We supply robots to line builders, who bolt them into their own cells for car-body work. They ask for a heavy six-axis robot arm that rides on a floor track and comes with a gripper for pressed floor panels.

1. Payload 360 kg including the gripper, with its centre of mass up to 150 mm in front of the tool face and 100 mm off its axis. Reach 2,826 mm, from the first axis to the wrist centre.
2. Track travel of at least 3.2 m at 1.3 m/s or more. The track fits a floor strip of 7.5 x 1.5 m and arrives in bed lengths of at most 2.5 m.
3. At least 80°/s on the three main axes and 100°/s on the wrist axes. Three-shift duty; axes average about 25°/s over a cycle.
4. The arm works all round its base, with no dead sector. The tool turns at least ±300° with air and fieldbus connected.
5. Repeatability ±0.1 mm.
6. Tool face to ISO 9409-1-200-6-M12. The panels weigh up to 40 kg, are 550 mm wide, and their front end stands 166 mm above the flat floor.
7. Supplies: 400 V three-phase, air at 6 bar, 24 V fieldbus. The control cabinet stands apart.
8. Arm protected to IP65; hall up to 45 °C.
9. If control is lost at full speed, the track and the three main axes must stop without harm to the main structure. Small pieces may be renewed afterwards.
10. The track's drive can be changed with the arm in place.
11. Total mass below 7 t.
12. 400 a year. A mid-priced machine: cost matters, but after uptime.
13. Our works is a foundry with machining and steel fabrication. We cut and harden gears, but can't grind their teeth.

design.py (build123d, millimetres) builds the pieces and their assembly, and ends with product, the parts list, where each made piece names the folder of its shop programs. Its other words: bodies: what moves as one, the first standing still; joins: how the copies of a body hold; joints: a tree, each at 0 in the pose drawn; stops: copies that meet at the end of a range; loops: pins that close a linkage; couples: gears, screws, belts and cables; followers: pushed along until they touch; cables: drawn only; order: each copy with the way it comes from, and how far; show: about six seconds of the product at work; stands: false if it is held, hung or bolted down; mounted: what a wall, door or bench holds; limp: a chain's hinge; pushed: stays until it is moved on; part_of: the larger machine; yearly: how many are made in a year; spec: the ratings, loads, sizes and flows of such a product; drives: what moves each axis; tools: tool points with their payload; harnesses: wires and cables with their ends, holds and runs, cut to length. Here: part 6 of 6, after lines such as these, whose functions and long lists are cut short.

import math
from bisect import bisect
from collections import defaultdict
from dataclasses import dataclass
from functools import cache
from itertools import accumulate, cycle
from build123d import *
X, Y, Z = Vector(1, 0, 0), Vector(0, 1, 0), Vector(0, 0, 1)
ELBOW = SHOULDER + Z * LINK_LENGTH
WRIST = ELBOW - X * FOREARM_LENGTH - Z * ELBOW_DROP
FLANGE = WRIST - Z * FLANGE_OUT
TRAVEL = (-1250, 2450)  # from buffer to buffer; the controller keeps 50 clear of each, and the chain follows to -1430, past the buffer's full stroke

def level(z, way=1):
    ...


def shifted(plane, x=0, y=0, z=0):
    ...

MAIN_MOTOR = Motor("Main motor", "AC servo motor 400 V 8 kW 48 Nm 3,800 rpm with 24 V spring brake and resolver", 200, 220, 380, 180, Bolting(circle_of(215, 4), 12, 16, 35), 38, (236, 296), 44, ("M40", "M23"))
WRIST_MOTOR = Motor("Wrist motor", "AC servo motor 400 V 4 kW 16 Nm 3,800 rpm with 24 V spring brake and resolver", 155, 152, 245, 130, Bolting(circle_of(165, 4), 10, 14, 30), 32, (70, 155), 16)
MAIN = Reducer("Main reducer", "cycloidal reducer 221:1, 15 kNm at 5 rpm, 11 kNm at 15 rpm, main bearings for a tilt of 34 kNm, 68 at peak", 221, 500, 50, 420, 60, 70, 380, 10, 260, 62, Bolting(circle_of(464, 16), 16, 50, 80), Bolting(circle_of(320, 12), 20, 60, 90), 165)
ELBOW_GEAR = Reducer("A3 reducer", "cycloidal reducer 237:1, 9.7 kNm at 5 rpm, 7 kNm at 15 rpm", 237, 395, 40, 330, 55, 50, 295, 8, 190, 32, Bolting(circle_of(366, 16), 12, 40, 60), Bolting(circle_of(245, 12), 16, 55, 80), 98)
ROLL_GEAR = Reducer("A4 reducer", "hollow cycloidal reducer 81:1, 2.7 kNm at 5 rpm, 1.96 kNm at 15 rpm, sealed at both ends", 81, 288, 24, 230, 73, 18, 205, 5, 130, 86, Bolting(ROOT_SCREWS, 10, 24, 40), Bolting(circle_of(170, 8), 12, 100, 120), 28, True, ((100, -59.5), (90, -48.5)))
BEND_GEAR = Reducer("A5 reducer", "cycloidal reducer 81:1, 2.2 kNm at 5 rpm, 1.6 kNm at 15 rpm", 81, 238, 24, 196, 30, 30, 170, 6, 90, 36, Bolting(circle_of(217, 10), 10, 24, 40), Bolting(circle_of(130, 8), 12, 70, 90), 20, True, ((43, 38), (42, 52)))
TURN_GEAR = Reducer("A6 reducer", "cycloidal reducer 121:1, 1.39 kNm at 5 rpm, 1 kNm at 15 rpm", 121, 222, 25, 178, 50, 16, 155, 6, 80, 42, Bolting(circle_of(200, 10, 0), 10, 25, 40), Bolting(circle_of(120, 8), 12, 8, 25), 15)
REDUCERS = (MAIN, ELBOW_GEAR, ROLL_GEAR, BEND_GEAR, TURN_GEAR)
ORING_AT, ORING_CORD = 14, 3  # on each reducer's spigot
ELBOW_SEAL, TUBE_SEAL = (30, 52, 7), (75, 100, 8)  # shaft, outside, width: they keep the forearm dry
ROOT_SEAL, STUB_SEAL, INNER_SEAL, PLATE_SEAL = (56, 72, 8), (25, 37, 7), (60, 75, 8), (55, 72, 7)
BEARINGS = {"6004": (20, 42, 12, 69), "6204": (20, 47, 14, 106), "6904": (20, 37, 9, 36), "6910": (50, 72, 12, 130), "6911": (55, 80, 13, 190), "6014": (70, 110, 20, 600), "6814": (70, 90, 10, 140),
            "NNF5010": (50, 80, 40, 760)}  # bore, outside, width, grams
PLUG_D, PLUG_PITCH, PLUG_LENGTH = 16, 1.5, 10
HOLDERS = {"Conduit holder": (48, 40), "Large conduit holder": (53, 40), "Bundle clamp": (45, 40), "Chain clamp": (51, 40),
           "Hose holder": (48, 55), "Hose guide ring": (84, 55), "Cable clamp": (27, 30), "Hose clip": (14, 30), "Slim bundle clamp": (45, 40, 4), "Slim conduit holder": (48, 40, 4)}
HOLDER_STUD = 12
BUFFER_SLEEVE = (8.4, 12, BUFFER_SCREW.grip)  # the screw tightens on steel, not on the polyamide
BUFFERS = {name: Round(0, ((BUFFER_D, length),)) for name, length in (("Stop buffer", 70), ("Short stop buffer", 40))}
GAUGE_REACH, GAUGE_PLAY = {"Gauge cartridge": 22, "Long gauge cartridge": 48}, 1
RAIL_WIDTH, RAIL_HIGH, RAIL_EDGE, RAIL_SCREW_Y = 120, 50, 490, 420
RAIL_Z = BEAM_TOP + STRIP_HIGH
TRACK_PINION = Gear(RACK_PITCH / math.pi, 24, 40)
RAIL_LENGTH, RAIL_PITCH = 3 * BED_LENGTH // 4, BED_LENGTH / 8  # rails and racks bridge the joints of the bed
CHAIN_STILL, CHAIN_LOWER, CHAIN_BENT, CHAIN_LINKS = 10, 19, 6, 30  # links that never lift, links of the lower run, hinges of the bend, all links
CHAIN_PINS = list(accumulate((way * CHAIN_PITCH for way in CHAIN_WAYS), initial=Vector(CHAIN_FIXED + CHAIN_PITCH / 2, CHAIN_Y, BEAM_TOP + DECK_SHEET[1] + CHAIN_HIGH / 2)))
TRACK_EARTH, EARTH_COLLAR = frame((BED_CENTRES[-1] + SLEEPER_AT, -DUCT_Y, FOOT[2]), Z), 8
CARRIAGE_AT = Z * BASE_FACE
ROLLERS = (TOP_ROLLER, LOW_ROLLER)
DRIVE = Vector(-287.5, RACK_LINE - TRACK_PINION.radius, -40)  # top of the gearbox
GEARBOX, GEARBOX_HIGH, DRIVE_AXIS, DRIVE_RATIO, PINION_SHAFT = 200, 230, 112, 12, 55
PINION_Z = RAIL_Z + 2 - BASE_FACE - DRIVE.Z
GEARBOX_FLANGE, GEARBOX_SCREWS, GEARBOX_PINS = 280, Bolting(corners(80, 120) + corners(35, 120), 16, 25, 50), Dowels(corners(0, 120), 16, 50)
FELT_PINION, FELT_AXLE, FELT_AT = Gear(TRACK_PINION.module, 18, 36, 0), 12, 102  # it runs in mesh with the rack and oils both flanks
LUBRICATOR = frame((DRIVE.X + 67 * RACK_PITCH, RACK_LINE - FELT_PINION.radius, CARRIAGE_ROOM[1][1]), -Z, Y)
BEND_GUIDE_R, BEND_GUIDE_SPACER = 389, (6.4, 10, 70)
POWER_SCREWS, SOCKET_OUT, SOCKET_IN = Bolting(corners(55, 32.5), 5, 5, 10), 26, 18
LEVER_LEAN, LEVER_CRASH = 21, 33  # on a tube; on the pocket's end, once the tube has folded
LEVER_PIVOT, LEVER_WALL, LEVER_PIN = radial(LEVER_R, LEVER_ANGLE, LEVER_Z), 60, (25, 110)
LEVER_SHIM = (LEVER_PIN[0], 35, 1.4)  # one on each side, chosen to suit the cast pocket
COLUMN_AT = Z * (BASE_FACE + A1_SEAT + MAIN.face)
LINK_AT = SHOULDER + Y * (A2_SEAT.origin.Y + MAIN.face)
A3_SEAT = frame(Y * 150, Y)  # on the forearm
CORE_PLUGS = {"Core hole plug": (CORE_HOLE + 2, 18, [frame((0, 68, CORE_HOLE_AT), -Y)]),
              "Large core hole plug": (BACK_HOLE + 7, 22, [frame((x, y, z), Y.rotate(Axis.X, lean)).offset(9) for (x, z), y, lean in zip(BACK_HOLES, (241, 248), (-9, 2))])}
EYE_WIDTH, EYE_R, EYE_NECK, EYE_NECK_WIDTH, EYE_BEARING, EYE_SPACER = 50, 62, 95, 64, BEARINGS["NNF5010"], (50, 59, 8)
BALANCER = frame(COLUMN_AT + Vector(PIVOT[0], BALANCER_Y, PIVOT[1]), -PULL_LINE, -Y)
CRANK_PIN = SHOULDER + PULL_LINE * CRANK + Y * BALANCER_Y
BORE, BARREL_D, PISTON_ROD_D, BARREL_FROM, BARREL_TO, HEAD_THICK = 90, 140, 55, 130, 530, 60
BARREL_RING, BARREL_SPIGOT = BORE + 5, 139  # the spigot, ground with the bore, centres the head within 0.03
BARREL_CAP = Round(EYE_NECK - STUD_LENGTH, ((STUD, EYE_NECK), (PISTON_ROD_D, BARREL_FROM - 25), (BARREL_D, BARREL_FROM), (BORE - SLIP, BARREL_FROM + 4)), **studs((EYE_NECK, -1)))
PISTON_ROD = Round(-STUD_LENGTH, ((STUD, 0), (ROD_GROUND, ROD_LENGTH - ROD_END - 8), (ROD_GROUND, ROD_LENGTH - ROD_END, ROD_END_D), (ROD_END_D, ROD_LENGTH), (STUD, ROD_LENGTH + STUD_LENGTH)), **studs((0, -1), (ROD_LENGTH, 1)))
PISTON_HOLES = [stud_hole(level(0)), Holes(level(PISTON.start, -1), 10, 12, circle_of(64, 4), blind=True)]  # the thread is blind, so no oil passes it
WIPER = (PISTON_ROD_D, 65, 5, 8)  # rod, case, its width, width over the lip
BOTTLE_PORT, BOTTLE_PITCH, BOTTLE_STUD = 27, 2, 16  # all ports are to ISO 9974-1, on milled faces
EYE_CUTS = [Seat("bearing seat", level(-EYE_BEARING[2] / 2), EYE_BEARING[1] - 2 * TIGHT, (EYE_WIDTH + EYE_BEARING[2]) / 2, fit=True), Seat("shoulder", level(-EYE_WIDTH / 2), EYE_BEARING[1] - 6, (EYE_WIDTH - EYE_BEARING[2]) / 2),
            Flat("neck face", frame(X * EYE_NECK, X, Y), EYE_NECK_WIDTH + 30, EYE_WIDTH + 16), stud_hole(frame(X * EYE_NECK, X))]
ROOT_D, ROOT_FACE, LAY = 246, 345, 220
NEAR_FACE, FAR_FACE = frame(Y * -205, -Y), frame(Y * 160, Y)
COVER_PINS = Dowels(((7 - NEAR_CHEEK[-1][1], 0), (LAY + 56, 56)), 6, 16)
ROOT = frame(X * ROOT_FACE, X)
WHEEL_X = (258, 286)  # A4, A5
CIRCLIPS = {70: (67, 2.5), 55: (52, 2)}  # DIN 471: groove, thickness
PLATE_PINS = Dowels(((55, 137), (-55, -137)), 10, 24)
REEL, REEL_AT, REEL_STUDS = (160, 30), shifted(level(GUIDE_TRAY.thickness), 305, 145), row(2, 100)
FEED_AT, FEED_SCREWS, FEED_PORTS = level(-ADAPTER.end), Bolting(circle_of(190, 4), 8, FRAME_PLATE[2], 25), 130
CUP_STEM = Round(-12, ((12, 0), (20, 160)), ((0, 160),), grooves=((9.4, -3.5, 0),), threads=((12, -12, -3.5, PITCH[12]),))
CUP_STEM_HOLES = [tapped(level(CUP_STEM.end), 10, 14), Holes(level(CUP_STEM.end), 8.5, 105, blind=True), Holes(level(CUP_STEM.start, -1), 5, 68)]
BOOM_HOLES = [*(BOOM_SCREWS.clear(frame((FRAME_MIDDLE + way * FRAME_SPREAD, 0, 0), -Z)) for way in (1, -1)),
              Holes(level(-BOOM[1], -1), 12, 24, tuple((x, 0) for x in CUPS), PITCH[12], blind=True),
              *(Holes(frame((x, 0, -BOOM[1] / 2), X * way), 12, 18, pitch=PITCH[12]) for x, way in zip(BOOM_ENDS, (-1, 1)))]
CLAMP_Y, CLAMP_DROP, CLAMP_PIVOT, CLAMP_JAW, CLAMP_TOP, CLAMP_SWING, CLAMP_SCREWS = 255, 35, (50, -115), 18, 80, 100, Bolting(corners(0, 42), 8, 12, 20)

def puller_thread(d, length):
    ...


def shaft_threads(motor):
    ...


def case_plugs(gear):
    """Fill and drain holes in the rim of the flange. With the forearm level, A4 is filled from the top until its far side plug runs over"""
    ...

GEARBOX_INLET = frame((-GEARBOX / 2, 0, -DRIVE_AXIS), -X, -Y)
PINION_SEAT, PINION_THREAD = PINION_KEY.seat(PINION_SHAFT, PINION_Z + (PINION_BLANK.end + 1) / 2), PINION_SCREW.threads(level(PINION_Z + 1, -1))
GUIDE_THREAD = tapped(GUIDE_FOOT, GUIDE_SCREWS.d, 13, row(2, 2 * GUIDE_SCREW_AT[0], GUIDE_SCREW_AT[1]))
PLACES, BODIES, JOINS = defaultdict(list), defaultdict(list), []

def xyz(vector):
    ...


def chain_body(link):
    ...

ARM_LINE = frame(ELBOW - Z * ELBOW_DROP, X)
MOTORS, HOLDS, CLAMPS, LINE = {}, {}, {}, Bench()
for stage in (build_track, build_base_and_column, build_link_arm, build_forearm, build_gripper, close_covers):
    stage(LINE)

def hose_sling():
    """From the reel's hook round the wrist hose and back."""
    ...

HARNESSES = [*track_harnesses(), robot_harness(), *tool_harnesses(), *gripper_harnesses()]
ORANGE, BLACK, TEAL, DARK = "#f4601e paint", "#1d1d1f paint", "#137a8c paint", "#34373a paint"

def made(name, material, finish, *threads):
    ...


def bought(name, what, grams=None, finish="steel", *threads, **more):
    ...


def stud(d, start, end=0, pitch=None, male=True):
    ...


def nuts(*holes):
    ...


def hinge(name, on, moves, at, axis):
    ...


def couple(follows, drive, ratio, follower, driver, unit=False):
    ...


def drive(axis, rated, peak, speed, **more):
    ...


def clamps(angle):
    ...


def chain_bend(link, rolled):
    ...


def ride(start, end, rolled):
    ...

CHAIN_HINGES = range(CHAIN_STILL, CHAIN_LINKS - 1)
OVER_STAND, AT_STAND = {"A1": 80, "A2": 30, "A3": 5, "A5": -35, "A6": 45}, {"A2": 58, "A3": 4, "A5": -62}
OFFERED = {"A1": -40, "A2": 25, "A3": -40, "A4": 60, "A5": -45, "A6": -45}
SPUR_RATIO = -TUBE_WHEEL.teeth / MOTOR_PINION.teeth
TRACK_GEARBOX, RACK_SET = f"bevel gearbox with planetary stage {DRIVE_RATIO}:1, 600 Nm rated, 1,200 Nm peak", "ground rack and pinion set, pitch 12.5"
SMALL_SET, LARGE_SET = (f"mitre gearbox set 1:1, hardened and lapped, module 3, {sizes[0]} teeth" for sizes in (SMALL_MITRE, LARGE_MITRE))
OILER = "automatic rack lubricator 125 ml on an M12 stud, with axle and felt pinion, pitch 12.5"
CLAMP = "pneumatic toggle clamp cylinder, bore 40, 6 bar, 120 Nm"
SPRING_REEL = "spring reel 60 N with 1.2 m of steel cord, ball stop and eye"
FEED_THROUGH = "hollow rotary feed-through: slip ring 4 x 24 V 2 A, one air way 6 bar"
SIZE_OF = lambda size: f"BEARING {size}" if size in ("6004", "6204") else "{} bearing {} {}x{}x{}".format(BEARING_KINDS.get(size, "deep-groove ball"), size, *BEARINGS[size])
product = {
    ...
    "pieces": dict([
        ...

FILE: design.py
        *(made(name, "PA6", "#efe3c8 plastic") for name in BUFFERS),
        *(made(name, "steel C45", "steel") for name in ("A4 tube", "A5 tube", "Small cartridge", "Long cartridge", "Root cartridge")),
        made("Wrist cap", "aluminium 6061-T6", "#2e3136 paint"), made("Adapter", "aluminium 6061-T6", DARK),
        *(made(name, "steel C45", "blackened steel") for name in ("Gauge post", "Gauge bar")),
        made("Stop lever", "structural steel S355", BLACK), made("Barrel", "structural steel S355", BLACK), made("Cylinder head", "structural steel S355", BLACK),
        made("Barrel cap", "alloy steel 42CrMo4", BLACK, *(stud(*thread) for thread in BARREL_CAP.threads)),
        made("Piston rod", "alloy steel 42CrMo4", "chrome", *(stud(*thread) for thread in PISTON_ROD.threads)),
        made("Piston", "cast iron", "steel", *nuts(PISTON_HOLES[0])), made("Balancer eye", "structural steel S355", BLACK, *nuts(EYE_CUTS[-1])),
        made("Boom", "aluminium 6063-T6", "aluminium", *nuts(*BOOM_HOLES[2:])), made("Cup stem", "aluminium 6061-T6", "aluminium", stud(*CUP_STEM.threads[0]), *nuts(CUP_STEM_HOLES[0])),
        made("Resolver board", "FR4", "green plastic"),
        bought("Hose reel", SPRING_REEL, 1100, "black plastic", *({**stud(8, -HOLDER_STUD), "from": [x, y, 0], "to": [x, y, -HOLDER_STUD]} for x, y in REEL_STUDS)), bought("Reel hook", SPRING_REEL, 40, "zinc steel"),
        *(bought(f"{motor.name} {part}", motor.rating, motor.kg * share, finish, *nuts(*shaft_threads(motor)) * (part == "rotor")) for motor in (MAIN_MOTOR, WRIST_MOTOR)
          for part, share, finish in (("stator", 660, "#26282c paint"), ("rotor", 240, "steel"), ("brake", 90, "blackened steel"), ("resolver", 10, "copper"))),
        *(bought(f"{gear.name} case", gear.rating, gear.kg * 380, DARK if gear is ROLL_GEAR else ORANGE, *nuts(*case_plugs(gear))) for gear in REDUCERS),
        *(bought(f"{gear.name} output", gear.rating, gear.kg * 620, "steel", *([] if gear.through else nuts(gear.output.threads(level(gear.face))))) for gear in REDUCERS),
        *(bought(f"{gear.name} O-ring", f"ORING {gear.spigot - 5}x{ORING_CORD}", None, "black rubber", material="rubber FKM") for gear in REDUCERS),
        bought("Main reducer input gear", MAIN.rating, 2750), bought("A3 reducer input gear", ELBOW_GEAR.rating, 2000), bought("A4 reducer input gear", ROLL_GEAR.rating, 650),
        bought("A5 reducer input shaft", BEND_GEAR.rating, 740), bought("A6 reducer input gear", TURN_GEAR.rating, 150),
        bought("Small mitre gear", SMALL_SET, 230), bought("Large mitre gear", LARGE_SET, 620),
        bought("Track gearbox housing", TRACK_GEARBOX, 33000, BLACK, *nuts(MAIN_MOTOR.screws.threads(GEARBOX_INLET))),
        bought("Track gearbox output", TRACK_GEARBOX, 5800, "steel", *nuts(PINION_THREAD)), bought("Track gearbox input", TRACK_GEARBOX, 1200),
        bought("Rack", RACK_SET, 17300), bought("Track pinion", RACK_SET, 2000), bought("Pinion washer", "shaft end washer 11x70x5"),
        bought("Rail", f"hardened and ground flat guideway {RAIL_WIDTH}x{RAIL_HIGH}x{RAIL_LENGTH}", 73300, "blackened steel"),
        *(part for roller in ROLLERS for part in (
            bought(roller.name, f"cam follower {roller.rating}", 1000 * roller.kg, "steel", stud(roller.stud, roller.length, roller.length - roller.stud - 1, 1.5)),
            bought(f"{roller.name} nut", f"thin hexagon nut M{roller.stud}x1.5", None, "zinc steel", stud(roller.stud, roller.stud / 2, 0, 1.5, False)))),
        bought("Side roller", "guide roller 62 on an eccentric pin in a flanged block", 3600, "blackened steel", *nuts(GUIDE_THREAD)),
        *(bought(f"Energy chain {part}", "energy chain 200x80, pitch 140, R260, with its end links", 520, "black plastic", material="PA6-GF30") for part in ("link", "end")),
        bought("Floor anchor", "bonded floor anchor M20x200 with nut and washer", 200, "zinc steel"), bought("Nut M8", "ISO4032 M8"), bought("Base pin", "ISO2338 20x50"), bought("Tool pin", "ISO2338 12x30"),
        bought("Track buffer", "hydraulic shock absorber 64, stroke 150, 7 kJ, with square flange", 5800, "blackened steel"),
        bought("Rack lubricator", OILER, 300, "grey plastic", stud(12, -15)), bought("Felt pinion", OILER, 60, "grey felt", material="felt"),
        bought("Lever shim", "shim ring DIN 988 {}x{}x{}".format(*LEVER_SHIM)), bought("Wrist buffer", "buffer pad 30x5 on an M8 stud", 15, "black rubber", stud(8, -10)),
        *(bought(name, f"zeroing gauge cartridge M8 with cap, sprung pin {reach} long", 25, "brass", stud(8, -12)) for name, reach in GAUGE_REACH.items()),
        bought("Oil plug", "magnetic screw plug DIN 908 M16x1.5 with sealing ring", 25, "blackened steel", stud(PLUG_D, -PLUG_LENGTH, 0, PLUG_PITCH)),
        *(bought(name, f"push-in blanking plug {d}x{length}", None, "black rubber", material="rubber NBR") for name, (d, length, _) in CORE_PLUGS.items()),
        bought("Vent plug", "breather plug M16x1.5 with check valve and dipstick", 35, "brass", stud(PLUG_D, -PLUG_LENGTH, 0, PLUG_PITCH)),
        bought("Input seal", "radial shaft seal FKM 60x85x10", 50, "black rubber", material="rubber FKM"), bought("Swing seal", "radial shaft seal FKM 70x110x8", 80, "black rubber", material="rubber FKM"),
        *(bought(name, "radial shaft seal FKM {}x{}x{}".format(*sizes), grams, "black rubber", material="rubber FKM") for name, sizes, grams in (
            ("Elbow seal", ELBOW_SEAL, 18), ("Tube seal", TUBE_SEAL, 50), ("Root seal", ROOT_SEAL, 22), ("Stub seal", STUB_SEAL, 7), ("Inner tube seal", INNER_SEAL, 22), ("Plate seal", PLATE_SEAL, 20))),
        *(bought(name, f"ISO2338 {pins.d}x{pins.length}") for name, pins in (("Plate pin", PLATE_PINS), ("Cover pin", COVER_PINS))),
        *(bought(name, "hardened pull dowel ISO 8735 {}x{} with inside thread".format(*sizes), None, "steel", *nuts(puller_thread(*sizes)))
          for name, sizes in (("Gearbox pin", (GEARBOX_PINS.d, GEARBOX_PINS.length)), ("Lever pin", LEVER_PIN))),
        *(bought(f"Set screw M6x{length}", f"ISO4026 M6x{length}") for length in (6, 12)), bought("Clinch nut", "CLINCH M6"),
        bought("Earth stud", "earthing stud M8 with a toothed collar", 20, "brass", stud(8, -13), stud(8, EARTH_COLLAR + 11, EARTH_COLLAR)),
        bought("Rod seal", "hydraulic rod seal 55x65x7", 10, "black rubber", material="rubber NBR"), bought("Piston seal", "hydraulic piston seal 90x81.6x5", 9, "black rubber", material="rubber NBR"),
        bought("Rod wiper", "metal-cased rod wiper seal {}x{}x{}/{}".format(*WIPER), 14, "black rubber", material="rubber NBR"),
        bought("Barrel O-ring", f"ORING {BARREL_RING}x{ORING_CORD}", None, "black rubber", material="rubber NBR"), bought("Rod bush", "wrapped PTFE-lined plain bush 55x60x40", 135),
        bought("Eye spacer", "ground spacer ring {}x{}x{}".format(*EYE_SPACER)), bought("Grease nipple", "grease nipple DIN 71412 A M6", 3, "zinc steel", stud(6, -5.5)),
        bought("Accumulator", "nitrogen bladder accumulator 2.5 l, 330 bar, stud M27x2 with ISO 9974-2 seal", 9500, BLACK, stud(BOTTLE_PORT, -BOTTLE_STUD, 0, BOTTLE_PITCH)),
        *(bought(name, f"{what}, M16x1.5 with ISO 9974-2 seal", grams, "zinc steel", stud(PLUG_D, -PLUG_LENGTH, 0, PLUG_PITCH)) for name, what, grams in (
            ("Pressure plug", "hydraulic blanking plug, 400 bar", 25), ("Burst disc", "burst disc plug, 300 bar", 50), ("Filling coupling", "hydraulic filling and gauge coupling, self-closing, 400 bar", 70))),
        bought("Breather", "sintered bronze breather M5", 2, "brass", stud(5, -5)),
        *(bought(f"Bearing {size} {ring} ring", SIZE_OF(size), BEARINGS[size][3] * share) for size in BEARINGS for ring, share in (("inner", 0.3), ("outer", 0.7))),
        *(bought(f"Circlip {size}", f"circlip DIN 471 {size}x{thick}", None, "blackened steel") for size, (_, thick) in CIRCLIPS.items()),
        *(bought(name, "parallel key DIN 6885 " + name[4:]) for name in PLACES if name.startswith("Key")),
        *(bought(name, ("ISO4017 " if "M24" in name else "ISO4762 ") + name[6:], None, "blackened steel") for name in PLACES if name.startswith("Screw")),
        *(bought(name, f"hinged {name.lower()} {bore} on an M8 stud", 1.6 * bore, "black plastic", stud(8, -HOLDER_STUD)) for name, (bore, *_) in HOLDERS.items()),
        bought("Motor socket", "heavy-duty modular bulkhead socket, size 32 B, 12 x 40 A 690 V, 12 x 16 A 500 V and 12 x 10 A, IP65, with potted rear shell", 900, "grey paint"),
        bought("Socket gasket", "flange gasket of the heavy-duty socket, NBR, 2 thick", 4, "black rubber", material="rubber NBR"),
        bought("Signal socket", "M23 bulkhead socket, 12 poles, IP67, potted", 70, "nickel", stud(20, -SOCKET_IN, 0, 1)), bought("Air union", "bulkhead push-in union for 12 mm hose", 60, "nickel", stud(20, -SOCKET_IN, 0, 1)),
        bought("Cable gland", "screened cable gland M12x1.5", 15, "nickel", stud(12, -9, 0, 1.5)), bought("Sealing washer", "bonded sealing washer 5.7x10x1", None, "zinc steel"),
        bought("Lid gasket", "die-cut closed-cell EPDM foam gasket, 3 thick", 2, "black rubber", material="foam"),
        bought("Board spacer", "spacer sleeve 3.2x6x3, zinc-plated steel"),
        *(bought(name, "spacer sleeve {}x{}x{}, zinc-plated steel".format(*sizes)) for name, sizes in (("Bend guide spacer", BEND_GUIDE_SPACER), ("Buffer sleeve", BUFFER_SLEEVE))),
        bought("Junction module", "tool supply junction, 24 V fieldbus and 6 bar air, IP67", 700, "#3a4048 plastic"),
        bought("Valve terminal", "fieldbus valve terminal 24 V 12 W with four valves and two vacuum ejectors", 3200, "#2c2e30 plastic"),
        bought("Feed-through rotor", FEED_THROUGH, 3300, DARK, *nuts(FEED_SCREWS.threads(level(0, -1)))), bought("Feed-through stator", FEED_THROUGH, 4200, DARK),
        bought("Clamp body", CLAMP, 2300, "aluminium"), bought("Clamp arm", CLAMP, 500, "blackened steel"),
        bought("Suction cup", "bellows suction cup 76 with M10 nipple", 70, "#55585a rubber", stud(10, -10)),
        bought("Push-in fitting", "push-in fitting M12 for 8 mm hose", 20, "nickel", stud(12, -12)),
        bought("Part sensor", "optical part sensor 24 V on an M12 stud", 180, "black plastic", stud(12, -12)), bought("Lifting eye", "eye bolt DIN 580 M10", 110, "zinc steel", stud(10, -17)),
    ]),
    "bodies": dict(BODIES),
    "joins": JOINS,
    "joints": [
        {"name": "track", "type": "slide", "on": "track", "moves": "carriage", "at": [0, 0, RAIL_Z + RAIL_HIGH], "axis": [1, 0, 0], "range": list(TRAVEL)},
        hinge("A1", "carriage", "column", COLUMN_AT, Z), hinge("A2", "column", "link arm", LINK_AT, -Y), hinge("A3", "link arm", "forearm", ELBOW + A3_SEAT.origin, -Y),
        hinge("A4", "forearm", "wrist", WRIST + ROOT.origin, -X), hinge("A5", "wrist", "swing", WRIST, -Y), hinge("A6", "swing", "flange", FLANGE, -Z),
        *(hinge(f"{axis} rotor", on, f"{axis} rotor", MOTORS[axis][1].origin, MOTORS[axis][1].z_dir)
          for axis, on in (("track", "carriage"), ("A1", "column"), ("A2", "column"), ("A3", "forearm"), ("A4", "forearm"), ("A5", "forearm"), ("A6", "forearm"))),
        hinge("track pinion", "carriage", "track pinion", CARRIAGE_AT + DRIVE + Z * PINION_Z, Z),
        hinge("felt pinion", "carriage", "felt pinion", CARRIAGE_AT + LUBRICATOR.offset(FELT_AT).origin, Z),
        *(hinge(tube, "forearm", tube, ARM_LINE.offset(x).origin, -X) for tube, x in zip(("A4 tube", "A5 tube"), WHEEL_X)),
        *(hinge(name, "wrist", name, WRIST + face.origin + X * LAY * k / 2, Y) for face, names in ((NEAR_FACE, ("A5 input", "A5 idler", "A5 lay shaft")), (FAR_FACE, ("A6 cross shaft", "A6 idler", "A6 lay shaft"))) for k, name in enumerate(names)),
        {**hinge("A1 stop", "carriage", "A1 stop", CARRIAGE_AT + LEVER_PIVOT.origin, LEVER_PIVOT.z_dir), "range": [0, 2 * LEVER_LEAN]},
        hinge("A6 input", "swing", "A6 input", WRIST - Z * 100, -Z),
        {**hinge("balancer", "column", "balancer", BALANCER.origin, Y), "range": [-10.5, 13.5]},
        {"name": "balancer rod", "type": "slide", "on": "balancer", "moves": "balancer rod", "at": xyz(BALANCER.offset(BARREL_TO).origin), "axis": xyz(BALANCER.z_dir), "range": [-3, 332]},
        *({**hinge(name, "flange", name, shifted(place, CLAMP_PIVOT[0], 0, CLAMP_PIVOT[1]).origin, -place.y_dir), "range": [0, CLAMP_SWING]} for name, place in CLAMPS.items()),
        *({**hinge(chain_body(k), chain_body(k - 1), chain_body(k), CHAIN_PINS[k], Y), "limp": True, "range": [-3 * (k > CHAIN_LOWER) - chain_bend(k, 0), 33 - chain_bend(k, 0)]} for k in CHAIN_HINGES),
    ],
    # The controller ends each axis's range; A1, A2, A3 and A5 have buffered stops just beyond it.
    "stops": [*({"joint": "track", "at": at, "between": ["Carriage-1", f"Track buffer-{k + 1}"]} for k, at in enumerate(TRAVEL)),
              *({"joint": "A1 stop", "at": at, "between": ["Stop lever-1", f"Crush tube-{k + 1}"]} for k, at in enumerate((0, 2 * LEVER_LEAN)))],
    "followers": [{"joint": "A1 stop", "between": ["Stop lever-1", "Stop pin-1"], "pushed": True}],
    "loops": [{"between": ["balancer rod", "link arm"], "at": xyz(CRANK_PIN), "axis": [0, 1, 0]},
              {"between": [chain_body(CHAIN_LINKS - 2), "carriage"], "at": xyz(CHAIN_PINS[-2]), "axis": [0, 1, 0]}],
    "couples": [
        couple("track pinion", "track", math.degrees(1 / TRACK_PINION.radius), "Track pinion-1", "Rack-2", True),
        couple("felt pinion", "track", math.degrees(1 / FELT_PINION.radius), "Felt pinion-1", "Rack-3"),
        couple("track rotor", "track pinion", DRIVE_RATIO, "Track gearbox input-1", "Track gearbox output-1", True),
        couple("A1 rotor", "A1", -MAIN.ratio, "Main reducer input gear-1", "Main reducer output-1", True),
        couple("A2 rotor", "A2", -MAIN.ratio, "Main reducer input gear-2", "Main reducer output-2", True),
        couple("A3 rotor", "A3", ELBOW_GEAR.ratio, "A3 reducer input gear-1", "A3 reducer output-1", True),
        couple("A4 tube", "A4", ROLL_GEAR.ratio, "A4 reducer input gear-1", "A4 reducer output-1", True),
        couple("A4 rotor", "A4 tube", SPUR_RATIO, "Motor pinion-1", "A4 wheel-1"),
        couple("A5 input", "A5", -BEND_GEAR.ratio, "A5 reducer input shaft-1", "A5 reducer output-1", True),
        couple("A5 idler", "A5 input", -1, "Idler gear-2", "Cheek gear-1"),
        couple("A5 lay shaft", "A5 idler", -1, "Cheek gear-2", "Idler gear-2"),
        couple("A5 tube", "A5 lay shaft", -1, "Large mitre gear-1", "Large mitre gear-2", True),
        couple("A5 rotor", "A5 tube", SPUR_RATIO, "Motor pinion-2", "A5 wheel-1"),
        couple("A6 input", "A6", TURN_GEAR.ratio, "A6 reducer input gear-1", "A6 reducer output-1", True),
        couple("A6 cross shaft", "A6 input", -1, "Small mitre gear-4", "Small mitre gear-2", True),
        couple("A6 idler", "A6 cross shaft", -1, "Idler gear-1", "Cheek gear-3"),
        couple("A6 lay shaft", "A6 idler", -1, "Cheek gear-4", "Idler gear-1"),
        couple("A6 rotor", "A6 lay shaft", 1, "Small mitre gear-1", "Small mitre gear-3", True),
    ],
    # Rated is the lesser of the motor's standstill torque through the gearing (85%, wrist 80%) and the reducer's rating at 5 rpm, the mean speed of a work cycle.
    "drives": [
        drive("track", 10000, 22000, 1450), drive("A1", 9000, 22000, 100), drive("A2", 9000, 26000, 90), drive("A3", 9600, 17500, 90),
        drive("A4", 2400, 4900, 120), drive("A5", 2200, 4000, 110, **{"with": "A4"}),
        drive("A6", 1350, 2500, 160, **{"with": "A5"}),  # its motor turns with A4 too
        *({"joint": name, "by": [f"Clamp body-{k + 1}", f"Clamp arm-{k + 1}"], "rated": 120, "peak": 120, "speed": 180, "brake": False} for k, name in enumerate(CLAMPS)),
    ],
    "tools": [{"on": "Tool flange-1", "at": xyz(FLANGE), "payload_kg": 360}],  # the gripper counts toward it
    "harnesses": HARNESSES,
    "cables": [hose_sling()],
    "order": LINE.steps,
    "show": [
        {"move": {**OVER_STAND, **clamps(90)}, "seconds": 1.3},
        {"move": AT_STAND, "seconds": 0.7},
        {"move": clamps(0), "seconds": 0.6},
        {"move": OVER_STAND, "seconds": 0.7},
        *ride(OVER_STAND, OFFERED, (1, 2, 3)),
        {"move": clamps(90), "seconds": 0.6},
        *ride(OFFERED, {}, (2, 1, 0)),
    ],
    "stands": False,
    "mounted": [f"{name}-{k + 1}" for name in ("Foot plate", "Floor anchor") for k in range(len(PLACES[name]))],
    "part_of": "robot cell with a concrete floor",
    "spec": {"grams": 5480000, "volts": 400, "ip": 65, "loads": [{"in": "Barrel-1", "bar": 300}], "mates": [["Tool flange-1", "PCD 200"]],
             "flows": [{"of": "air", "bar": 0.7, "in": xyz(PLACES["Suction cup"][0].position - Z * 30), "out": xyz(PLACES["Push-in fitting"][0].position - X * 20), "bore": 4}]},
}
